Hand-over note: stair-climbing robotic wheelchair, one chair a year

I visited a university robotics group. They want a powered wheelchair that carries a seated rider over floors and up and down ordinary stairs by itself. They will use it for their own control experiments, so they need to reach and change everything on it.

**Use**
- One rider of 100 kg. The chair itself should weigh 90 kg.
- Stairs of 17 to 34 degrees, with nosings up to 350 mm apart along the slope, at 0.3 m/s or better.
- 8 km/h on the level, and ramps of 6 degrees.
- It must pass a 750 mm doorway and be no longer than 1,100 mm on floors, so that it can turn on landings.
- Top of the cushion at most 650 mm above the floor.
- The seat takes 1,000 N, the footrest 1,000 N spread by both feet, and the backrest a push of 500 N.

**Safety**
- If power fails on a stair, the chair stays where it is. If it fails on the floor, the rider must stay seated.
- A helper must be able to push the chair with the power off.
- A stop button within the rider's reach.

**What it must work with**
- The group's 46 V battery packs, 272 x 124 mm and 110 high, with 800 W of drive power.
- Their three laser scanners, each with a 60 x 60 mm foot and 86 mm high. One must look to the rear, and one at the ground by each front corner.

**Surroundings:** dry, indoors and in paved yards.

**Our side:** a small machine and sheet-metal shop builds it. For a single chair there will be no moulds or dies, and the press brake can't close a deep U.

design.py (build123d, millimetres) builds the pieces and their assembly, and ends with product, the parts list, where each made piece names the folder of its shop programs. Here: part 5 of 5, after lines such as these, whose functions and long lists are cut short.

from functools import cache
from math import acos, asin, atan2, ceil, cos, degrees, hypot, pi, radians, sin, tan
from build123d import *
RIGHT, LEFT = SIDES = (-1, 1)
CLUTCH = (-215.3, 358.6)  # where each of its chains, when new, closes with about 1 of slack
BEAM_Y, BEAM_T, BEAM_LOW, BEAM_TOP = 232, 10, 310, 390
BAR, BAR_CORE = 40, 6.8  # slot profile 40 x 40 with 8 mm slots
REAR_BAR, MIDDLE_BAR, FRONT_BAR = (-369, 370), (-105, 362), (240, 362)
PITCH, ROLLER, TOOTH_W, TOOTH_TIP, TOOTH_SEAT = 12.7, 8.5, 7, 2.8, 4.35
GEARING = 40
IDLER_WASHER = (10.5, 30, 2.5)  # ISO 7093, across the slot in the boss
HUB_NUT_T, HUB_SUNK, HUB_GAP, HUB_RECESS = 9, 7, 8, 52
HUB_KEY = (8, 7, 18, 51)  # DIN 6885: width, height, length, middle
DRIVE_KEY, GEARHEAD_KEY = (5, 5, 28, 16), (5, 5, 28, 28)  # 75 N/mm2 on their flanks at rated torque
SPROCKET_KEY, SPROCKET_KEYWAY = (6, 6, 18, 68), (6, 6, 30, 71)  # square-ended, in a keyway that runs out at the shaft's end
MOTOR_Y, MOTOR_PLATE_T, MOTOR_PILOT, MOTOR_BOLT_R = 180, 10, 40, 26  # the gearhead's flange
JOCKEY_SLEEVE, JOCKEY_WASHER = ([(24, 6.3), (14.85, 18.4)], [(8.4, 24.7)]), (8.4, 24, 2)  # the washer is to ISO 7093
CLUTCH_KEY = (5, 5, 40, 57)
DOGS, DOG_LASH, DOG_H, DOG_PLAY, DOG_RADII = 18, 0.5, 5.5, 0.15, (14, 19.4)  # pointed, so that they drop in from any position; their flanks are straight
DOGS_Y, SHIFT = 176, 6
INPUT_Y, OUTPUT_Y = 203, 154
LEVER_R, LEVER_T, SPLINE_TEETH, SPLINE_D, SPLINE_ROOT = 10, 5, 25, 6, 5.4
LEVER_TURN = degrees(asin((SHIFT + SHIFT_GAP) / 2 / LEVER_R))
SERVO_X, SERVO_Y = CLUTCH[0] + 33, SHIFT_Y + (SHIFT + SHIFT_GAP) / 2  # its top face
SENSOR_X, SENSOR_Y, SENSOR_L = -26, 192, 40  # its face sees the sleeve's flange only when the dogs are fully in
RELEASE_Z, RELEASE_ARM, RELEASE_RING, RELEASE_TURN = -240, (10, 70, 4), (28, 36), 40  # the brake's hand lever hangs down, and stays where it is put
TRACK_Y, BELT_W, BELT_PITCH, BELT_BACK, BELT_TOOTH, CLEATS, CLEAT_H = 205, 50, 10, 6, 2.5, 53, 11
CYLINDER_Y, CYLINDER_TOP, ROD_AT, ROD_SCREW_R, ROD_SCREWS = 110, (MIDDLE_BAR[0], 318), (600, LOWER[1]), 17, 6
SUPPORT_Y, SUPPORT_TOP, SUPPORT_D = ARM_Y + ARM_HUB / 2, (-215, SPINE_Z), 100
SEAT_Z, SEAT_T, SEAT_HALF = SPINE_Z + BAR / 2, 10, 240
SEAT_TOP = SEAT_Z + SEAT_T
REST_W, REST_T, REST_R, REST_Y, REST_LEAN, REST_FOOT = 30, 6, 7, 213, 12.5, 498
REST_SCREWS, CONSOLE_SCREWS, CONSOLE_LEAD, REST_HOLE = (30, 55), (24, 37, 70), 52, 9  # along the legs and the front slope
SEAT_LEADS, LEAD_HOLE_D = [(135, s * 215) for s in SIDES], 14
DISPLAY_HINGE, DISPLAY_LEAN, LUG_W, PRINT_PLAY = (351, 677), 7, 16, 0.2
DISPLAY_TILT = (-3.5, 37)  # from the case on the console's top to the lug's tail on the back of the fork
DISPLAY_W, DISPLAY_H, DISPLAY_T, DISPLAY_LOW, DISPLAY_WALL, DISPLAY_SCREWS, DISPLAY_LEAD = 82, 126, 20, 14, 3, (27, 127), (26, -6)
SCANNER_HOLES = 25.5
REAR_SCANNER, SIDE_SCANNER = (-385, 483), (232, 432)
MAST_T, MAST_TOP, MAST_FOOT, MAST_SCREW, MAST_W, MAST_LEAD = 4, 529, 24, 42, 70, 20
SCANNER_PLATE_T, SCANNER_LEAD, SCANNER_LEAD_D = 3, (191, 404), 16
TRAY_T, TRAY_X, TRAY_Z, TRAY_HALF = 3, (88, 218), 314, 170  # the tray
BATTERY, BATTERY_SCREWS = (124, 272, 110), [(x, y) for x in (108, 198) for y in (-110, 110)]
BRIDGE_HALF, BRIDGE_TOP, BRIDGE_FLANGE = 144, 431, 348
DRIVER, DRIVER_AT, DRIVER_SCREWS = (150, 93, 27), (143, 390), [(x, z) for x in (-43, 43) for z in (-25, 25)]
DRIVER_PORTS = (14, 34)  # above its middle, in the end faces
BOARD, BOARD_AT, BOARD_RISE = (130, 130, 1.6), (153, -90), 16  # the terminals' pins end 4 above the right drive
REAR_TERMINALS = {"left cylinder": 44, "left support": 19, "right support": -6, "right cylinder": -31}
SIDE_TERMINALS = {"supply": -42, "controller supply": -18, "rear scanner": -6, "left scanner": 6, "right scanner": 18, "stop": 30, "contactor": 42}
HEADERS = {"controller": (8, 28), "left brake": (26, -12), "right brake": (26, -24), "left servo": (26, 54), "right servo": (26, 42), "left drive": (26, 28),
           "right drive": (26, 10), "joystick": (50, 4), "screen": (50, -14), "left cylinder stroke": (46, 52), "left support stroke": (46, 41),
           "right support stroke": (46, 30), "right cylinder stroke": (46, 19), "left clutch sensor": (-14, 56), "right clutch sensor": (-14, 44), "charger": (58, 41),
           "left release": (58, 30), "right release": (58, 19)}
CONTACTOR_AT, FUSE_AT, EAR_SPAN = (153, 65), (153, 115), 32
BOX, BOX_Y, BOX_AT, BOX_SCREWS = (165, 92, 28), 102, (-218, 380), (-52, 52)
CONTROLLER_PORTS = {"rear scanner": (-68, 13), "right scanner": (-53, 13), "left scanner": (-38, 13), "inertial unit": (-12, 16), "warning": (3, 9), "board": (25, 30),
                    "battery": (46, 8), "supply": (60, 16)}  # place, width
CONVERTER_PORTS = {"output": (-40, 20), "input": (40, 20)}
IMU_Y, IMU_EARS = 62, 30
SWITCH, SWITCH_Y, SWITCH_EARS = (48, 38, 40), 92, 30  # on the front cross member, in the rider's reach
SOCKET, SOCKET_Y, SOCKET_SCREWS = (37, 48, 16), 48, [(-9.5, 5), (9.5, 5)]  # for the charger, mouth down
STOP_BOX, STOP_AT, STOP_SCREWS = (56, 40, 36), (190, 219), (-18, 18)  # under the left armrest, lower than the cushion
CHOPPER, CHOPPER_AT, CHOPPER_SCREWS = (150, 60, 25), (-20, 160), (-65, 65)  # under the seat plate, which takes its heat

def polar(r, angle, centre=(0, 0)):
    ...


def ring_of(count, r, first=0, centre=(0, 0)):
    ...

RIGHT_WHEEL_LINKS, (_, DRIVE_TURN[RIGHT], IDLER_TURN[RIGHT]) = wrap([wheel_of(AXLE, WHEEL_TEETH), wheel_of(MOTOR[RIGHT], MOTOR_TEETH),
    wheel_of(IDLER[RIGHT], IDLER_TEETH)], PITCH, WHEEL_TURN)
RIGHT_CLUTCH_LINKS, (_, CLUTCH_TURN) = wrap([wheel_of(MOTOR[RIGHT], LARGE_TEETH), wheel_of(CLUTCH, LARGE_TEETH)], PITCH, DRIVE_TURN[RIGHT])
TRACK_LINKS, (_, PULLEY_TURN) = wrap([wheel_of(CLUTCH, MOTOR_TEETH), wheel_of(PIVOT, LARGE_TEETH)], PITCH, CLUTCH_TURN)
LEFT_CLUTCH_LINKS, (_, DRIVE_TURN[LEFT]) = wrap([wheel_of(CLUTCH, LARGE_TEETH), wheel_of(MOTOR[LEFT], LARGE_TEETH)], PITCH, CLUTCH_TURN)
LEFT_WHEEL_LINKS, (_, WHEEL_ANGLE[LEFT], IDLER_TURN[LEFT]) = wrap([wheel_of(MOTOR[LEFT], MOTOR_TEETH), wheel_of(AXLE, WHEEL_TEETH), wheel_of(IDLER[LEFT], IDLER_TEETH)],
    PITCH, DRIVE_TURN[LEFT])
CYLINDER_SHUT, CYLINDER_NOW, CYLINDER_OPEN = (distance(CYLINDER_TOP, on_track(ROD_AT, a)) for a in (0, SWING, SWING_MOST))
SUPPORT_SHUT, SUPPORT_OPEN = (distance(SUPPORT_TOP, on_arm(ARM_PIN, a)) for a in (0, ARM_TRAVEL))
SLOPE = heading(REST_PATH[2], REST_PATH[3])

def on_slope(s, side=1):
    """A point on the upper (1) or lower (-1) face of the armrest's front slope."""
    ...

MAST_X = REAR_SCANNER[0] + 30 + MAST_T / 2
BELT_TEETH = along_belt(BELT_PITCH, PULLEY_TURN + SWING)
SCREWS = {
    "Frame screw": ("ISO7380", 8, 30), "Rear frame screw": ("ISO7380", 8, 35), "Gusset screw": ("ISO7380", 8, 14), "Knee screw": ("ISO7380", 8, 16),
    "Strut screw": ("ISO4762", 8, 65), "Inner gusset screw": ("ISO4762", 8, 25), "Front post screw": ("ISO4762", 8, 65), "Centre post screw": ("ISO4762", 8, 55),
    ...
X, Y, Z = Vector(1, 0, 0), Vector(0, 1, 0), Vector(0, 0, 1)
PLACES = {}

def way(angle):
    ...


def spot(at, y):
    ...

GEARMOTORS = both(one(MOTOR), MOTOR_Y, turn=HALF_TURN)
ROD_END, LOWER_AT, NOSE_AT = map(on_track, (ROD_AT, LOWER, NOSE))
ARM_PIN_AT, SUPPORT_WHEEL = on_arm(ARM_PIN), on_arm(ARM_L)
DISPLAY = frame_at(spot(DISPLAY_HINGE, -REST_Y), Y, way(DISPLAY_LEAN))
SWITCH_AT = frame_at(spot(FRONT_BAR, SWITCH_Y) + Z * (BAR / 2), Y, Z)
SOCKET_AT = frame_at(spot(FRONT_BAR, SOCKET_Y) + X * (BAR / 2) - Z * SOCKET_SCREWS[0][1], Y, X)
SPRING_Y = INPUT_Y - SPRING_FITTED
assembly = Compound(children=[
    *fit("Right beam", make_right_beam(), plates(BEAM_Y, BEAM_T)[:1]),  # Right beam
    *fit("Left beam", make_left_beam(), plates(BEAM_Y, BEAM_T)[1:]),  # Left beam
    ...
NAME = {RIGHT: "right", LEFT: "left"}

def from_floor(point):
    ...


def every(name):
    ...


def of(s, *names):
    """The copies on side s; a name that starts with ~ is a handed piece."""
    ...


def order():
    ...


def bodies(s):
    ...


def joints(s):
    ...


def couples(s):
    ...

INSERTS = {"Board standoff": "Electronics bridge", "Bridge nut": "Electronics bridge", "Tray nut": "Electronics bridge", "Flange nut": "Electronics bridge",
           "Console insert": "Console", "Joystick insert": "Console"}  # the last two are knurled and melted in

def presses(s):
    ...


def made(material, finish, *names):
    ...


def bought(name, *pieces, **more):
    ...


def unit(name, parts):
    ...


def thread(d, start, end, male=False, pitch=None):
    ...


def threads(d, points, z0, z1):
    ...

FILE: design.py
def pieces():
    box_threads = threads(4, [(x, MIDDLE_BAR[1] - BOX_AT[1]) for x in BOX_SCREWS], 0, 10)
    scanner_threads = threads(3, [(s * SCANNER_HOLES, 0) for s in SIDES], 0, 6) + [thread(3, (s * SCANNER_HOLES, -30, 26), (s * SCANNER_HOLES, -24, 26)) for s in SIDES]
    return {
        **made("aluminium 6061-T6", "aluminium", "Right beam", "Left beam", "Knee plate", "Inner gusset", "Wheel carrier", "Motor plate", "Motor post", "Clutch post",
               "Servo mount", "Shift lever", "Sensor block", "Gusset block", "Take-up frame", "Take-up block",
               "Right outer clutch plate", "Left outer clutch plate", "Right inner clutch plate", "Left inner clutch plate", "Track core", "Rear spacer",
               "Drive pulley", "Lower idler", "Front idler",
               "Cylinder clevis", "Support arm", "Seat plate", "Upright block", "Rear bracket", "Front bracket", "Footrest block", "Scanner plate"),
        **made("aluminium 6063-T6", "aluminium", "Cross member", "Spine", "Strut", "Centre post", "Front post"),
        **made("aluminium 5052-H32", "aluminium", "Right upright", "Left upright", "Back shell", "Armrest", "Scanner mast", "Battery tray", "Electronics bridge",
            "Box bracket", "Pulley flange"),
        **made("aluminium 6061-T6", "#7f7a73 aluminium", "Outer gusset"), **made("aluminium 5052-H32", "#6e6c68 aluminium", "Right footrest", "Left footrest", "Tread plate"),
        **made("stainless steel 304", "stainless steel", "Lead cover", "Knee clip"),
        **made("structural steel S355", "zinc steel", "Spreader", "Idler slide"), **made("stainless steel 304", "stainless steel", "Clutch spring"),
        **made("stainless steel 304", "#5c5a59 stainless steel", "Right outer side plate", "Left outer side plate", "Right inner side plate", "Left inner side plate",
            "Right track cover", "Left track cover"),
        **made("alloy steel 42CrMo4", "steel", "Drive shaft", "Clutch shaft"),
        **made("alloy steel 42CrMo4", "zinc steel", "Hub shaft", "Pivot axle", "Lower axle", "Front axle", "Rod pin", "Clevis pin", "Arm axle"),
        **made("steel C45", "steel", "Wheel sprocket", "Motor sprocket", "Coupling sprocket", "Input sprocket", "Output sprocket", "Pulley sprocket"),
        **made("stainless steel 303", "stainless steel", "Hub spacer", "End washer", "Idler eccentric", "Idler spacer", "Axle spacer", "Nose spacer", "Inner sleeve", "Outer sleeve",
               "Jockey sleeve"),
        **made("phosphor bronze", "bronze", "Pivot bush", "Arm bush", "Clutch bush"),
        **made("HDPE", "black plastic", "Slide rail", "Chain guide"), **made("acetal (POM)", "black plastic", "Jockey roller"),
        **made("ABS", "#e9e4c8 plastic", "Console", "Display case", "Display lid"),
        **made("FR4", "green", "Interface board"),
        **{name: {"bought": f"{standard} {'M' * (standard != 'TAPPING')}{d}x{length}", "finish": "zinc steel"} for name, (standard, d, length) in SCREWS.items()},
        **bought("ISO4762 M8x16", "Wheel screw", finish="blackened steel"),
        **bought("ISO10511 M12", "Pivot nut", "Lower nut", "Front axle nut"), **bought("ISO10511 M10", "Rod nut"), **bought("ISO10511 M4", "Display nut"),
        **bought("ISO4035 M12", "Inner pivot nut"), **bought("ISO4032 M12", "Inner axle nut"), **bought("DIN6799 9", "Clevis clip", "Arm clip"),
        **bought("ISO7089 M12", "Pivot washer", "Lower washer", "Front washer"), **bought("ISO7089 M10", "Rod washer"), **bought("ISO7089 M8", "Eye washer"),
        **bought("ISO7089 M4", "Display washer"), **bought("ISO7089 M3", "Lever washer"), **bought("INSERT M4x6", "Joystick insert"),
        **bought("ISO2338 8x20", "Bar dowel"), **bought("ISO2338 5x16", "Carrier dowel"), **bought("ISO2338 10x20", "Block dowel", "Gusset dowel"),
        **bought("ISO2338 10x45", "Arm pin"),
        **bought(f"STANDOFF M3x{BOARD_RISE}", "Board standoff"), **bought("INSERT M4x8", "Console insert"), **bought("CLINCH M4", "Bridge nut", "Cover nut"),
        **bought("CLINCH M6", "Tray nut", "Flange nut"),
        **bought("cam follower 8 x 5, stud M4", "Shift pin", material="steel", finish="steel", threads=[thread(4, (0, 0, LEVER_T), (0, 0, 0), True)]),
        **bought("inductive sensor M8 x 1, 24 V", "Clutch sensor", material="brass", finish="nickel",
                 threads=[thread(8, (0, 0, SENSOR_L), (0, 0, 0), True, 1)]),
        **bought("self-adhesive hook-and-loop tape 50 wide", "Cushion tape", material="fabric", finish="#222226 fabric"),
        **{name: {"bought": f"rubber grommet for a {d} mm hole", "material": "rubber", "finish": "black rubber"}
           for name, d in (("Armrest grommet", REST_HOLE), ("Seat grommet", LEAD_HOLE_D), ("Scanner grommet", SCANNER_LEAD_D))},
        **{f"{name} bearing {ring} ring": {"bought": f"BEARING {size}"} for name,
            size in (("Drive", 6004), ("Clutch", 6002), ("Track", 6201)) for ring in ("outer", "inner")},
        # Back to back, their load centres lie 37 apart: 4.5 kN under a side load of half the wheel's, against a static rating of 7.4
        **bought("sealed angular-contact ball bearing 7005 AC", "Hub bearing outer ring", "Hub bearing inner ring", material="steel", finish="steel"),
        **{name: {"bought": "large washer ISO 7093 {} x {} x {}".format(*size), "material": "steel", "finish": "zinc steel"}
           for name, size in (("Idler washer", IDLER_WASHER), ("Jockey washer", JOCKEY_WASHER))},
        **bought("shim DIN 988 12 x 18 x 1", "Lower shim", "Arm shim", material="steel", finish="steel"),
        **{name: {"bought": "parallel key DIN 6885 A {} x {} x {}".format(*key), "material": "steel", "finish": "steel"} for name,
            key in (("Hub key", HUB_KEY), ("Drive key", DRIVE_KEY), ("Clutch key", CLUTCH_KEY))},
        **bought("parallel key DIN 6885 B {} x {} x {}".format(*SPROCKET_KEY), "Sprocket key", material="steel", finish="steel"),
        **bought("slot nut 8 M8", "Spine nut", "Strut nut", "Post nut", "Rear nut", "Middle nut", "Front nut", "Clutch plate nut", "Jockey nut", material="steel", finish="zinc steel",
            threads=threads(8, [(0, 0)], -1, -9.8)),
        **bought("slot nut 8 M4", "Small nut", "Guide nut", "Switch nut", material="steel", finish="zinc steel", threads=threads(4, [(0, 0)], -1, -9.8)),
        **bought("slot nut 8 M3", "Socket nut", material="steel", finish="zinc steel", threads=threads(3, [(0, 0)], -1, -9.8)),
        **bought("circlip DIN 472 47 x 1.75", "Hub clip", material="spring steel", finish="blackened steel", flexible=True),
        **bought("slotted locknut M25 x 1.5 with nylon ring", "Hub nut", material="steel", finish="steel", threads=[thread(25, (0, 0, 0), (0, 0, HUB_NUT_T), pitch=1.5)]),
        **bought("eye bolt DIN 580 M8", "Eye bolt", material="steel", finish="zinc steel", threads=[thread(8, (0, 0, 0), (0, 0, -13), True)]),
        **{name: {"bought": f"roller chain 08B-1, {len(links)} links", "material": "steel", "finish": "#6b6e72 paint", "grams": round(len(links) * PITCH * 0.7)} for name,
            links in (
            ("Right wheel chain", RIGHT_WHEEL_LINKS), ("Left wheel chain", LEFT_WHEEL_LINKS), ("Right clutch chain", RIGHT_CLUTCH_LINKS),
            ("Left clutch chain", LEFT_CLUTCH_LINKS), ("Track chain", TRACK_LINKS))},
        **unit("wheel 14 inch with tyre 80/80-14", {"Rim": ("aluminium", "#0b0b0d paint", 2700), "Tyre": ("rubber", "black rubber", 2400)}),
        **unit(f"cleated rubber track belt on a steel-cord timing belt AT10, {len(BELT_TEETH)} teeth, {BELT_W} wide", {"Track belt": ("rubber", "black rubber", 1400)}),
        **unit("idler sprocket 08B, 14 teeth, on a sealed ball bearing", {"Idler sprocket": ("steel", "blackened steel", 85), "Idler bearing": ("steel", "steel", 70)}),
        **unit(f"brushless motor 48 V 400 W with planetary gearhead {GEARING}:1 (40 N m, 64 peak), 24 V 2 N m holding brake with hand release and its microswitch, and encoder", {
            "Gearhead": ("steel", "steel", 1100, *threads(6, ring_of(4, MOTOR_BOLT_R, 45), 0, -12)), "Gearhead shaft": ("steel", "steel", 150),
            "Motor": ("steel", "black paint", 1900),
            "Rotor": ("steel", "steel", 550), "Brake": ("steel", "steel", 300), "Release lever": ("steel", "red paint", 30), "Encoder": ("ABS", "black plastic", 80)}),
        **unit(f"shiftable tooth clutch, {DOGS} pointed teeth, 100 N m", {"Clutch hub": ("steel", "steel", 125), "Clutch sleeve": ("steel", "steel", 140)}),
        **unit("servo 5 V 1.2 N m, standard size, with a position output", {"Servo": ("ABS", "black plastic", 55), "Servo spline": ("steel", "steel", 2, *threads(3, [(0, 0)], 5.8, -3.2))}),
        **unit("electric cylinder 24 V 110 W, 3000 N, 175 stroke, self-locking, with end switches and potentiometer", {
            "Cylinder housing": ("PA6-GF30", "black plastic", 1700), "Cylinder tube": ("aluminium", "aluminium", 500), "Cylinder rod": ("steel", "chrome", 650)}),
        **unit("electric cylinder 24 V 60 W, 1500 N, 120 stroke, self-locking, with end switches and potentiometer",
            {"Support cylinder": ("PA6-GF30", "black plastic", 900), "Support rod": ("steel", "chrome", 230)}),
        **unit("solid rubber wheel 100 x 28 on ball bearings", {"Support wheel": ("rubber", "black rubber", 210), "Support wheel hub": ("steel", "steel", 60)}),
        **unit("laser scanner 24 V 4 W", {"Scanner base": ("aluminium", "#c9cbb8 paint", 170, *scanner_threads), "Scanner hood": ("PC", "#08080a plastic", 60),
                                          "Hood screw": ("steel", "zinc steel", 0.3),
                                          "Side scanner plug": ("PA6", "black plastic", 20), "Rear scanner plug": ("PA6", "black plastic", 40)}),
        **unit("wheelchair cushion 400 x 400, foam in a cloth cover", {"Cushion": ("foam", "#222226 fabric", 900)}),
        **unit("adjustable lap belt 40 wide, with buckle and steel eyes", {"Lap belt": ("fabric", "#222226 fabric", 250)}),
        **unit("knob joystick 5 V", {"Joystick": ("ABS", "black plastic", 90)}),
        **unit("touch screen 5 inch, 5 V", {"Screen": ("glass", "#8b8f94 plastic", 110)}),
        **bought("self-adhesive foam pad 1.5 mm", "Screen pad", material="foam", finish="black rubber"),
        **unit("battery LiFePO4 14S 46 V 15 Ah with protection board, gauge and thermistor", {
            "Battery": ("ABS", "black plastic", 6400, *threads(6, [(x - sum(TRAY_X) / 2, y) for x, y in BATTERY_SCREWS], 0, 12))}),
        **unit("four-quadrant motor drive 70 V, 10 A, 25 A peak", {"Motor drive": ("aluminium", "#14171c paint", 330)}),
        **unit("embedded controller 12 V 14 W", {"Controller": ("aluminium", "black paint", 450, *box_threads)}),
        **unit("DC converter 36 to 72 V in, 24 V 600 W", {"Converter": ("aluminium", "black paint", 700, *box_threads)}),
        **unit("contactor 80 V 100 A with precharge, coil 24 V", {"Contactor": ("PBT-GF30", "black plastic", 180)}),
        **unit("fuse 58 V 60 A in its holder", {"Main fuse": ("PBT-GF30", "black plastic", 40)}),
        **unit("main isolating switch 58 V 100 A", {"Main switch": ("PBT-GF30", "black plastic", 130), "Switch knob": ("PA6", "red plastic", 10)}),
        **unit("two-pole charge connector 50 A with a pilot contact", {"Charge socket": ("PC", "grey plastic", 40)}),
        **unit("inertial unit 5 V", {"Inertial unit": ("aluminium", "orange paint", 55)}),
        **unit("brake chopper 53 V with its resistor, 700 W for 20 s",
            {"Brake chopper": ("aluminium", "black paint", 400, *threads(4, [(x, 0) for x in CHOPPER_SCREWS], 0, -10))}),
        **unit("emergency stop switch 24 V in its box, with a guard collar",
            {"Stop box": ("PC", "yellow plastic", 80, *threads(4, [(x, 0) for x in STOP_SCREWS], 0, 10)), "Stop button": ("PC", "red plastic", 20)}),
    }


def each_side(part):
    return [item for s in SIDES for item in part(s)]


def move(seconds, **values):
    return {"move": {key if key == "roll" else f"{NAME[s]} {key.replace('_', ' ')}": value for key, value in values.items() for s in SIDES}, "seconds": seconds}


def ports():
    """Where a cable ends: (body, point, the way out)."""
    top, battery, drive = BRIDGE_TOP - TRAY_T + BOARD_RISE + BOARD[2] + 4, sum(TRAY_X) / 2 - BATTERY[0] / 2 - 8, DRIVER_AT[0] - DRIVER[0] / 2 + 3
    box_top = BOX_AT[1] + BOX[1] / 2 - 6
    found = {"battery plus": ((battery, 108, TRAY_Z + 95), -X), "battery minus": ((battery, 92, TRAY_Z + 95), -X),
             "battery gauge": ((sum(TRAY_X) / 2 - BATTERY[0] / 2, 65, TRAY_Z + 95), -X),
             "fuse in": ((FUSE_AT[0] - 25, FUSE_AT[1], BRIDGE_TOP + 14), -X), "fuse out": ((FUSE_AT[0] + 25, FUSE_AT[1], BRIDGE_TOP + 14), X),
             "switch in": ((SWITCH_AT * Pos(12, 0, SWITCH[2])).position, Z), "switch out": ((SWITCH_AT * Pos(-12, 0, SWITCH[2])).position, Z),
             **{f"charge {pole}": ((SOCKET_AT * Pos(s * 8, SOCKET[1] / 2, SOCKET[2] / 2)).position, Z) for s, pole in zip(SIDES, ("minus", "plus"))},
             "contactor in": ((CONTACTOR_AT[0] + 24, CONTACTOR_AT[1] + 8, BRIDGE_TOP + 20), X),
             "contactor out": ((CONTACTOR_AT[0] - 24, CONTACTOR_AT[1], BRIDGE_TOP + 20), -X),
             "coil": ((CONTACTOR_AT[0] + 24, CONTACTOR_AT[1] - 12, BRIDGE_TOP + 12), X),
             "stop": ((STOP_AT[0] - STOP_BOX[0] / 2, SEAT_LEADS[1][1], SEAT_TOP + 22), -X),
             "charge pilot": ((SOCKET_AT * Pos(0, SOCKET[1] / 2, SOCKET[2] / 2)).position, Z),
             **{f"chopper {pole}": ((CHOPPER_AT[0] + CHOPPER[0] / 2, CHOPPER_AT[1] + s * 10, SEAT_Z - 12), X) for s, pole in zip(SIDES, ("minus", "plus"))},
             "inertial unit": ((MIDDLE_BAR[0] + 19, IMU_Y, MIDDLE_BAR[1] + BAR / 2 + 14), X),
             "joystick": (spot(polar(18, SLOPE + 90, on_slope(CONSOLE_LEAD)), -REST_Y - 2), way(SLOPE - 90)),
             "rear scanner warning": ((MAST_X - MAST_T / 2, 0, MAST_TOP - MAST_LEAD), X),
             "rear scanner data": ((REAR_SCANNER[0] - 12, -12, REAR_SCANNER[1]), -Z), "rear scanner supply": ((REAR_SCANNER[0] + 19, 9, REAR_SCANNER[1] - 34), -Z),
             **{f"board {name}": ((BOARD_AT[0] - BOARD[0] / 2 + 2, BOARD_AT[1] + y, top), -X) for name, y in REAR_TERMINALS.items()},
             **{f"board {name}": ((BOARD_AT[0] + x, BOARD_AT[1] - BOARD[1] / 2 + 2, top), -Y) for name, x in SIDE_TERMINALS.items()},
             **{f"board {name}": ((BOARD_AT[0] + x, BOARD_AT[1] + y, top), Z) for name, (x, y) in HEADERS.items()},
             **{f"controller {name}": ((BOX_AT[0] + x, -BOX_Y - BOX[2] / 2, box_top), Z) for name, (x, _) in CONTROLLER_PORTS.items()},
             **{f"converter {name}": ((BOX_AT[0] - x, BOX_Y + BOX[2] / 2, box_top), Z) for name, (x, _) in CONVERTER_PORTS.items()}}
    found = {name: ("frame", Vector(point), source) for name, (point, source) in found.items()}
    found["screen"] = ("display", (DISPLAY * Pos(DISPLAY_LEAD[0], DISPLAY_LOW + DISPLAY_WALL + 1, DISPLAY_LEAD[1])).position, -way(90 + DISPLAY_LEAN))
    for s, gearmotor, cylinder, support in zip(SIDES, GEARMOTORS, PLACES["Cylinder housing"], PLACES["Support cylinder"]):
        n, middle = NAME[s], BRIDGE_HALF + DRIVER[2] / 2
        low, high = (DRIVER_AT[1] + z for z in DRIVER_PORTS)
        found |= {f"{n} {name}": ("frame", Vector(point), source) for name, (point, source) in {
            "motor": ((gearmotor * Pos(0, 39, -200)).position, Z), "brake": ((gearmotor * Pos(0, 28, -232)).position, Z),
            "release": ((gearmotor * Pos(0, 28, -224)).position, Z), "encoder": ((gearmotor * Pos(0, 32, -255)).position, Z),
            "drive plus": ((drive, s * (middle + 6), high), -X), "drive minus": ((drive, s * (middle - 6), high), -X),
            "drive phases": ((drive, s * (middle - 6), low), -X),
            "drive encoder": ((drive, s * (middle + 6), low), -X), "drive signals": ((drive + DRIVER[0] - 6, s * middle, low), X),
            "servo": ((SERVO_X + 30, s * SERVO_Y, CLUTCH[1] + 20), Z), "clutch sensor": (spot(CLUTCH, s * SENSOR_Y) + X * (SENSOR_X - SENSOR_L), -X),
            "scanner data": ((SIDE_SCANNER[0] - 30, s * (BEAM_Y + 12), SIDE_SCANNER[1] + 16), -X),
            "scanner supply": ((SIDE_SCANNER[0] - 18, s * (BEAM_Y + 24), SIDE_SCANNER[1] - 36), -X)}.items()}
        for lead, along in (("", 0), (" stroke", 11)):
            found[f"{n} cylinder{lead}"] = (f"{n} cylinder", (cylinder * Pos(45 - along, 0, 0)).position - Y * (s * 28), Y * -s)
            found[f"{n} support{lead}"] = (f"{n} support cylinder", (support * Pos(44 + along, -10, 0)).position + Y * (s * 18), Y * s)
    return found


def cable(ends, d, colour, start, end, *points):
    (first, a, leaves), (last, b, enters) = ends[start], ends[end]
    run = [a, *map(Vector, points), b]
    ways = [leaves, *(((q - p).normalized() + (r - q).normalized()).normalized() for p, q, r in zip(run, run[1:], run[2:])), -enters]
    return {"d": d, "finish": f"{colour} rubber", "through": [[body, from_floor(p), list(w)] for body, p, w in zip([first] + [last] * (len(run) - 1), run, ways)]}


TEAL, BLUE = "#1b8f9c", "#1668c8"
LOOM = [  # diameter, colour, from, to, and the points between
    (6, TEAL, "rear scanner data", "controller rear scanner", (-396, -21, 452), (-371, -41, 412), (-338, -50, 385), (-325, -62, 344), (-319, -103, 336),
     (-332, -124, 390), (-332, -122, 436), (-303, -118, 445)),
    (6, TEAL, "rear scanner warning", "controller warning", (-322, -6, 511), (-285, -32, 506), (-258, -62, 488), (-236, -90, 468), (-218, -111, 450)),
    (6, TEAL, "right scanner data", "controller right scanner", (140, -217, 462), (104, -211, 463), (-14, -213, 453), (-94, -215, 451), (-153, -215, 460),
     (-212, -206, 471), (-243, -170, 482), (-245, -138, 502), (-262, -111, 510), (-281, -95, 488)),
    (6, TEAL, "left scanner data", "controller left scanner", (100, 216, 460), (-25, 209, 460), (-150, 199, 462), (-246, 129, 488), (-240, 40, 548), (-247, -44, 581),
     (-258, -97, 530), (-257, -114, 470)),
    (6, BLUE, "rear scanner supply", "board rear scanner", (-384, 3, 414), (-396, -49, 393), (-326, -139, 432), (-234, -174, 466), (-199, -180, 467), (-92, -190, 458),
     (37, -197, 461), (80, -194, 460)),
    (2.5, "red", "joystick", "board joystick", (247, -211, 637), (245, -207, 575), (236, -209, 528), (200, -214, 509), (160, -215, 512), (134, -215, 490),
     (146, -194, 464)),
    (3, "black", "screen", "board screen", (339, -182, 681), (289, -158, 664), (278, -194, 673), (274, -207, 672), (260, -214, 664), (251, -204, 623), (244, -219, 571),
     (222, -221, 530), (165, -218, 513), (136, -216, 493), (150, -201, 469)),
    (6, "red", "battery plus", "fuse in", (-33, 119, 454)),
    (6, "red", "fuse out", "switch in", (228, 107, 444)),
    (5, "red", "fuse out", "charge plus", (233, 77, 456)),
    (4, "red", "switch out", "converter input", (138, 103, 466), (23, 110, 453), (-101, 110, 453), (-227, 108, 457)),
    (6, "red", "switch out", "contactor in", (230, 78, 442)),
    (5, "red", "contactor out", "right drive plus", (70, -6, 438), (42, -135, 426)),
    (5, "red", "contactor out", "left drive plus", (43, 134, 432)),
    (4, "red", "contactor out", "chopper plus", (102, 92, 457), (81, 149, 469)),
    (4, "black", "battery minus", "chopper minus", (64, 101, 421), (74, 139, 463)),
    (5, "black", "battery minus", "right drive minus", (40, -7, 415), (43, -127, 422)),
    (5, "black", "battery minus", "left drive minus", (40, 113, 425)),
    (4, "black", "battery minus", "converter input", (55, 92, 409), (-76, 103, 430), (-180, 111, 448)),
    (5, "black", "battery minus", "charge minus", (60, 99, 424), (68, 108, 450), (113, 100, 462), (188, 88, 466), (246, 53, 427)),
    (7, "grey", "converter output", "board supply", (-168, 102, 448), (-78, -2, 437), (-53, -66, 439), (6, -182, 445)),
    (4, "black", "controller supply", "board controller supply", (-142, -121, 444), (-13, -158, 457), (120, -174, 448)),
    (6, "grey", "controller board", "board controller", (-81, -98, 463), (-3, -128, 470)),
    (3, "grey", "battery gauge", "controller battery", (35, 48, 416), (-50, -30, 428), (-140, -102, 448)),
    (4, "black", "inertial unit", "controller inertial unit", (-105, -49, 438)),
    (4, "yellow", "stop", "board stop", (136, 215, 491), (152, 201, 469), (232, 145, 469), (266, 20, 466), (261, -60, 442), (243, -147, 451), (213, -176, 453)),
    (3, "grey", "charge pilot", "board charger", (269, 31, 423), (250, -29, 468)),
    (3, "black", "coil", "board contactor", (257, 29, 448), (263, -77, 457), (233, -167, 453)),
    (7, "black", "right motor", "right drive phases", (-19, -18, 440), (27, -119, 408)),
    (4, "grey", "right encoder", "right drive encoder", (-18, 4, 424), (5, -90, 409)),
    (3, "black", "right brake", "board right brake", (53, -22, 444), (156, -98, 470)),
    (3, "yellow", "right release", "board right release", (50, -28, 442), (180, -68, 472)),
    (3, "grey", "right drive signals", "board right drive", (219, -111, 462)),
    (3, "red", "right servo", "board right servo", (-91, -164, 420), (10, -119, 439), (91, -76, 467)),
    (3, "grey", "right clutch sensor", "board right clutch sensor", (-296, -191, 374), (-269, -185, 396), (-101, -157, 416), (20, -100, 445), (118, -54, 468)),
    (4, "black", "right scanner supply", "board right scanner", (189, -230, 403)),
    (6, "grey", "right cylinder", "board right cylinder", (-50, -43, 263), (30, -49, 268), (72, -61, 320), (67, -116, 437)),
    (5, "black", "right support", "board right support", (-120, -95, 436), (-45, -96, 445), (70, -96, 449)),
    (3, "grey", "right cylinder stroke", "board right cylinder stroke", (-58, -40, 270), (28, -42, 275), (69, -50, 322), (73, -74, 448)),
    (3, "grey", "right support stroke", "board right support stroke", (-112, -91, 434), (2, -78, 458), (113, -64, 478)),
    (7, "black", "left motor", "left drive phases", (29, -11, 422), (22, 22, 432)),
    (4, "grey", "left encoder", "left drive encoder", (51, 3, 430), (38, 132, 422)),
    (3, "black", "left brake", "board left brake", (73, -68, 445), (149, -93, 468)),
    (3, "yellow", "left release", "board left release", (73, -56, 448), (180, -58, 472)),
    (3, "grey", "left drive signals", "board left drive", (256, 94, 437), (262, -10, 466)),
    (3, "red", "left servo", "board left servo", (-134, 180, 398), (-47, 143, 411), (16, 17, 418), (70, -24, 447), (158, -34, 468)),
    (3, "grey", "left clutch sensor", "board left clutch sensor", (-296, 190, 374), (-268, 185, 396), (-103, 153, 411), (-1, 59, 415), (64, -17, 440), (119, -32, 467)),
    (4, "black", "left scanner supply", "board left scanner", (186, 225, 405), (155, 169, 441), (91, 73, 453), (69, -30, 427), (68, -69, 448), (120, -176, 457)),
    (6, "grey", "left cylinder", "board left cylinder", (-50, 43, 263), (30, 50, 268), (72, 57, 320), (60, -31, 427)),
    (5, "black", "left support", "board left support", (-199, 90, 420), (-91, 11, 415), (-37, -27, 426)),
    (3, "grey", "left cylinder stroke", "board left cylinder stroke", (-58, 40, 270), (28, 42, 275), (70, 47, 322), (75, -18, 427), (85, -33, 452)),
    (3, "grey", "left support stroke", "board left support stroke", (-205, 81, 411), (-93, 4, 416), (-3, -27, 451), (117, -40, 473)),
]

if __name__ == "__main__":
    cable_ends = ports()
    product = {
        "name": "Scalevo stair-climbing wheelchair",
        "yearly": 1,
        "pieces": pieces(),
        "bodies": {"frame": ["Right beam-1"], **bodies(RIGHT), **bodies(LEFT),
                   "display": ["Display case-1", "Display lid-1", "Screen-1", "Screen pad-1", *every("Display screw")]},
        "joins": each_side(presses) + [[copy, f"{host}-1", "press"] for name, host in INSERTS.items() for copy in every(name)]
        + [["Back shell-1", "Right upright-1", "weld"], ["Back shell-1", "Left upright-1", "weld"], ["Left footrest-1", "Right footrest-1", "weld"]]  # TIG
        + each_side(lambda s: [[*of(s, "Clutch bush", "Clutch hub"), "glue"]])  # retaining compound
        + [["Screen pad-1", "Screen-1", "glue"], *[[tape, other, "glue"] for tape in every("Cushion tape") for other in ("Seat plate-1", "Cushion-1")]],  # self-adhesive
        "joints": each_side(joints) + [{"name": "display", "type": "hinge", "on": "frame", "moves": "display", "at": from_floor(spot(DISPLAY_HINGE, -REST_Y)),
                                        "axis": list(Y), "range": list(DISPLAY_TILT), "holds_by": ["Console-1", "Display case-1"]}],  # its bolt draws the fork shut
        "loops": each_side(lambda s: [{"between": [f"{NAME[s]} rod", f"{NAME[s]} track"], "at": from_floor(spot(ROD_END, s * CYLINDER_Y)), "axis": list(Y)},
                                      {"between": [f"{NAME[s]} support rod", f"{NAME[s]} support arm"], "at": from_floor(spot(ARM_PIN_AT, s * SUPPORT_Y)),
                                          "axis": list(Y)}]),
        "couples": each_side(couples),
        "followers": each_side(lambda s: [{"joint": f"{NAME[s]} clutch", "between": of(s, "Clutch sleeve", "Shift pin"), "toward": -1},
                                          {"joint": f"{NAME[s]} clutch hub", "between": of(s, "Clutch hub", "Clutch sleeve"), "pushed": True}]),

        "springs": each_side(lambda s: [{"copy": of(s, "Clutch spring")[0], "from": [f"{NAME[s]} clutch", from_floor(spot(CLUTCH, s * SPRING_Y))],
                                         "to": [f"{NAME[s]} clutch shaft", from_floor(spot(CLUTCH, s * INPUT_Y))]}]),
        "stops": each_side(lambda s: [{"joint": f"{NAME[s]} clutch", "at": at, "between": of(s, "Clutch sleeve", other)} for at,
            other in ((0, "Clutch hub"), (SHIFT, "Input sprocket"))])
        + each_side(lambda s: [{"joint": f"{NAME[s]} brake release", "at": at, "between": of(s, "Release lever", "Brake")} for at in (0, RELEASE_TURN)])
        + [{"joint": "display", "at": at, "between": ["Display case-1", "Console-1"]} for at in DISPLAY_TILT],
        # A wheel has 0.75 N m x 40 x 15/13 x 0.89 = 31 N m, and 71 at the gearhead's peak; a ramp of 6 degrees asks 27. Its motor also drives the track
        #   while the clutch is in (850 N, 0.39 m/s), so the tracks lift the tyres clear before they run. On stairs of 17 to 34 degrees they swing 4 degrees
        #   further than the slope, and never less than 23: the tyres then pass the nosings, and the weight stays behind the lowest one.
        # The cylinders' "brake" is their self-locking screw
        "drives": each_side(lambda s: [
            {"joint": f"{NAME[s]} wheel", "by": of(s, "Motor", "Rotor"), "rated": 31, "peak": 71, "speed": 645, "brake": True},
            {"joint": f"{NAME[s]} rod", "by": of(s, "Cylinder housing", "Cylinder rod"), "rated": 3000, "peak": 4000, "speed": 15, "brake": True},
            {"joint": f"{NAME[s]} support rod", "by": of(s, "Support cylinder", "Support rod"), "rated": 1500, "peak": 2000, "speed": 15, "brake": True},
            {"joint": f"{NAME[s]} shift lever", "by": of(s, "Servo", "Servo spline"), "rated": 0.6, "peak": 1.2, "speed": 300}]),
        "rolls": {"along": list(X), "wheels": [[f"{NAME[s]} wheel", *of(s, "Tyre")] for s in SIDES]},
        "balances": True,
        "tools": [{"on": "Seat plate-1", "at": from_floor((0, 0, SEAT_TOP + 70)), "payload_kg": 100}],
        "carries": [{"on": ["Seat plate-1"], "newtons": 1000}, {"on": ["Right footrest-1", "Left footrest-1", "Tread plate-1"], "newtons": 1000}],
        # 46 V: battery, 60 A fuse, main switch, then the converter (13 A) and, through the contactor, the two drives (21 A peak each) and the brake chopper,
        #   which holds the rail at 53 V when the battery is full. The charge socket lies between fuse and switch. The wires are 10 mm2 to the contactor, 6 mm2 beyond,
        #   and 4 mm2 to converter and chopper.
        # 24 V, 21 A at most of the converter's 25: the board's 25 A fuse, then four bridges that limit their current (track cylinders 4.6 A, 5.8 at most; support
        #   cylinders 2.5 A, 3.3 at most). A 4 A fuse feeds two brake outputs (0.4 A), the contactor's output (0.2 A) and the regulators; the three scanners and the
        #   two clutch sensors have a 1 A fuse of their own.
        # 12 V, 2 A: the controller, which feeds the inertial unit. 5 V, 3 x 2 A: each servo, and the joystick, screen, logic and four stroke potentiometers.
        # Each drive takes its motor's phases and its encoder; set value, enable and speed pass through the board. The scanners' data go to the controller.
        # A released brake closes its lever's microswitch, which lies in parallel with the charger's pilot contact: the chair doesn't start until both brakes are on.
        # The battery's gauge reports to the controller, which warns at 20% of charge and sets the chair down at 5%, before the protection board cuts off.
        # The stop button, or the charger's pilot contact, gives a controlled stop: the controller halts the chair and sets it down,
        #   on a floor on tyres and support wheels with the noses just clear (4.4 s at most), on a stair on tracks and supports
        #   (7.9 s for their whole stroke, so they go down before the chair reaches the top edge), and
        #   after 6 s a timer on the board cuts the contactor, closes the brakes and switches off bridges and servos. A watchdog does so at once if the controller's
        #   pulses stay out for 0.1 s. A limp servo leaves its clutch engaged, and the controller lifts the tyres only while both clutch sensors are on.
        # Each lead but the 46 V wires has several cores; ties hold the leads to the frame, and their plugs are not drawn
        "cables": [cable(cable_ends, *lead) for lead in LOOM],
        "order": order(),
        "tolerances": {"together": [["Inner gusset", "Gusset block"], *[[side, mate] for side in ("Right beam", "Left beam") for mate in ("Gusset block", "Wheel carrier")]]},
        "show": [move(1.3, rod=CYLINDER_OPEN - CYLINDER_NOW, support_rod=SUPPORT_OPEN - SUPPORT_SHUT), move(2, roll=-500),
                 move(1.5, rod=CYLINDER_SHUT - CYLINDER_NOW, support_rod=0, shift_lever=2 * LEVER_TURN), move(1.5, roll=0), move(0.9, rod=0, shift_lever=0)],
        "spec": {"grams": 90000, "volts": 46, "watts": 800},
    }
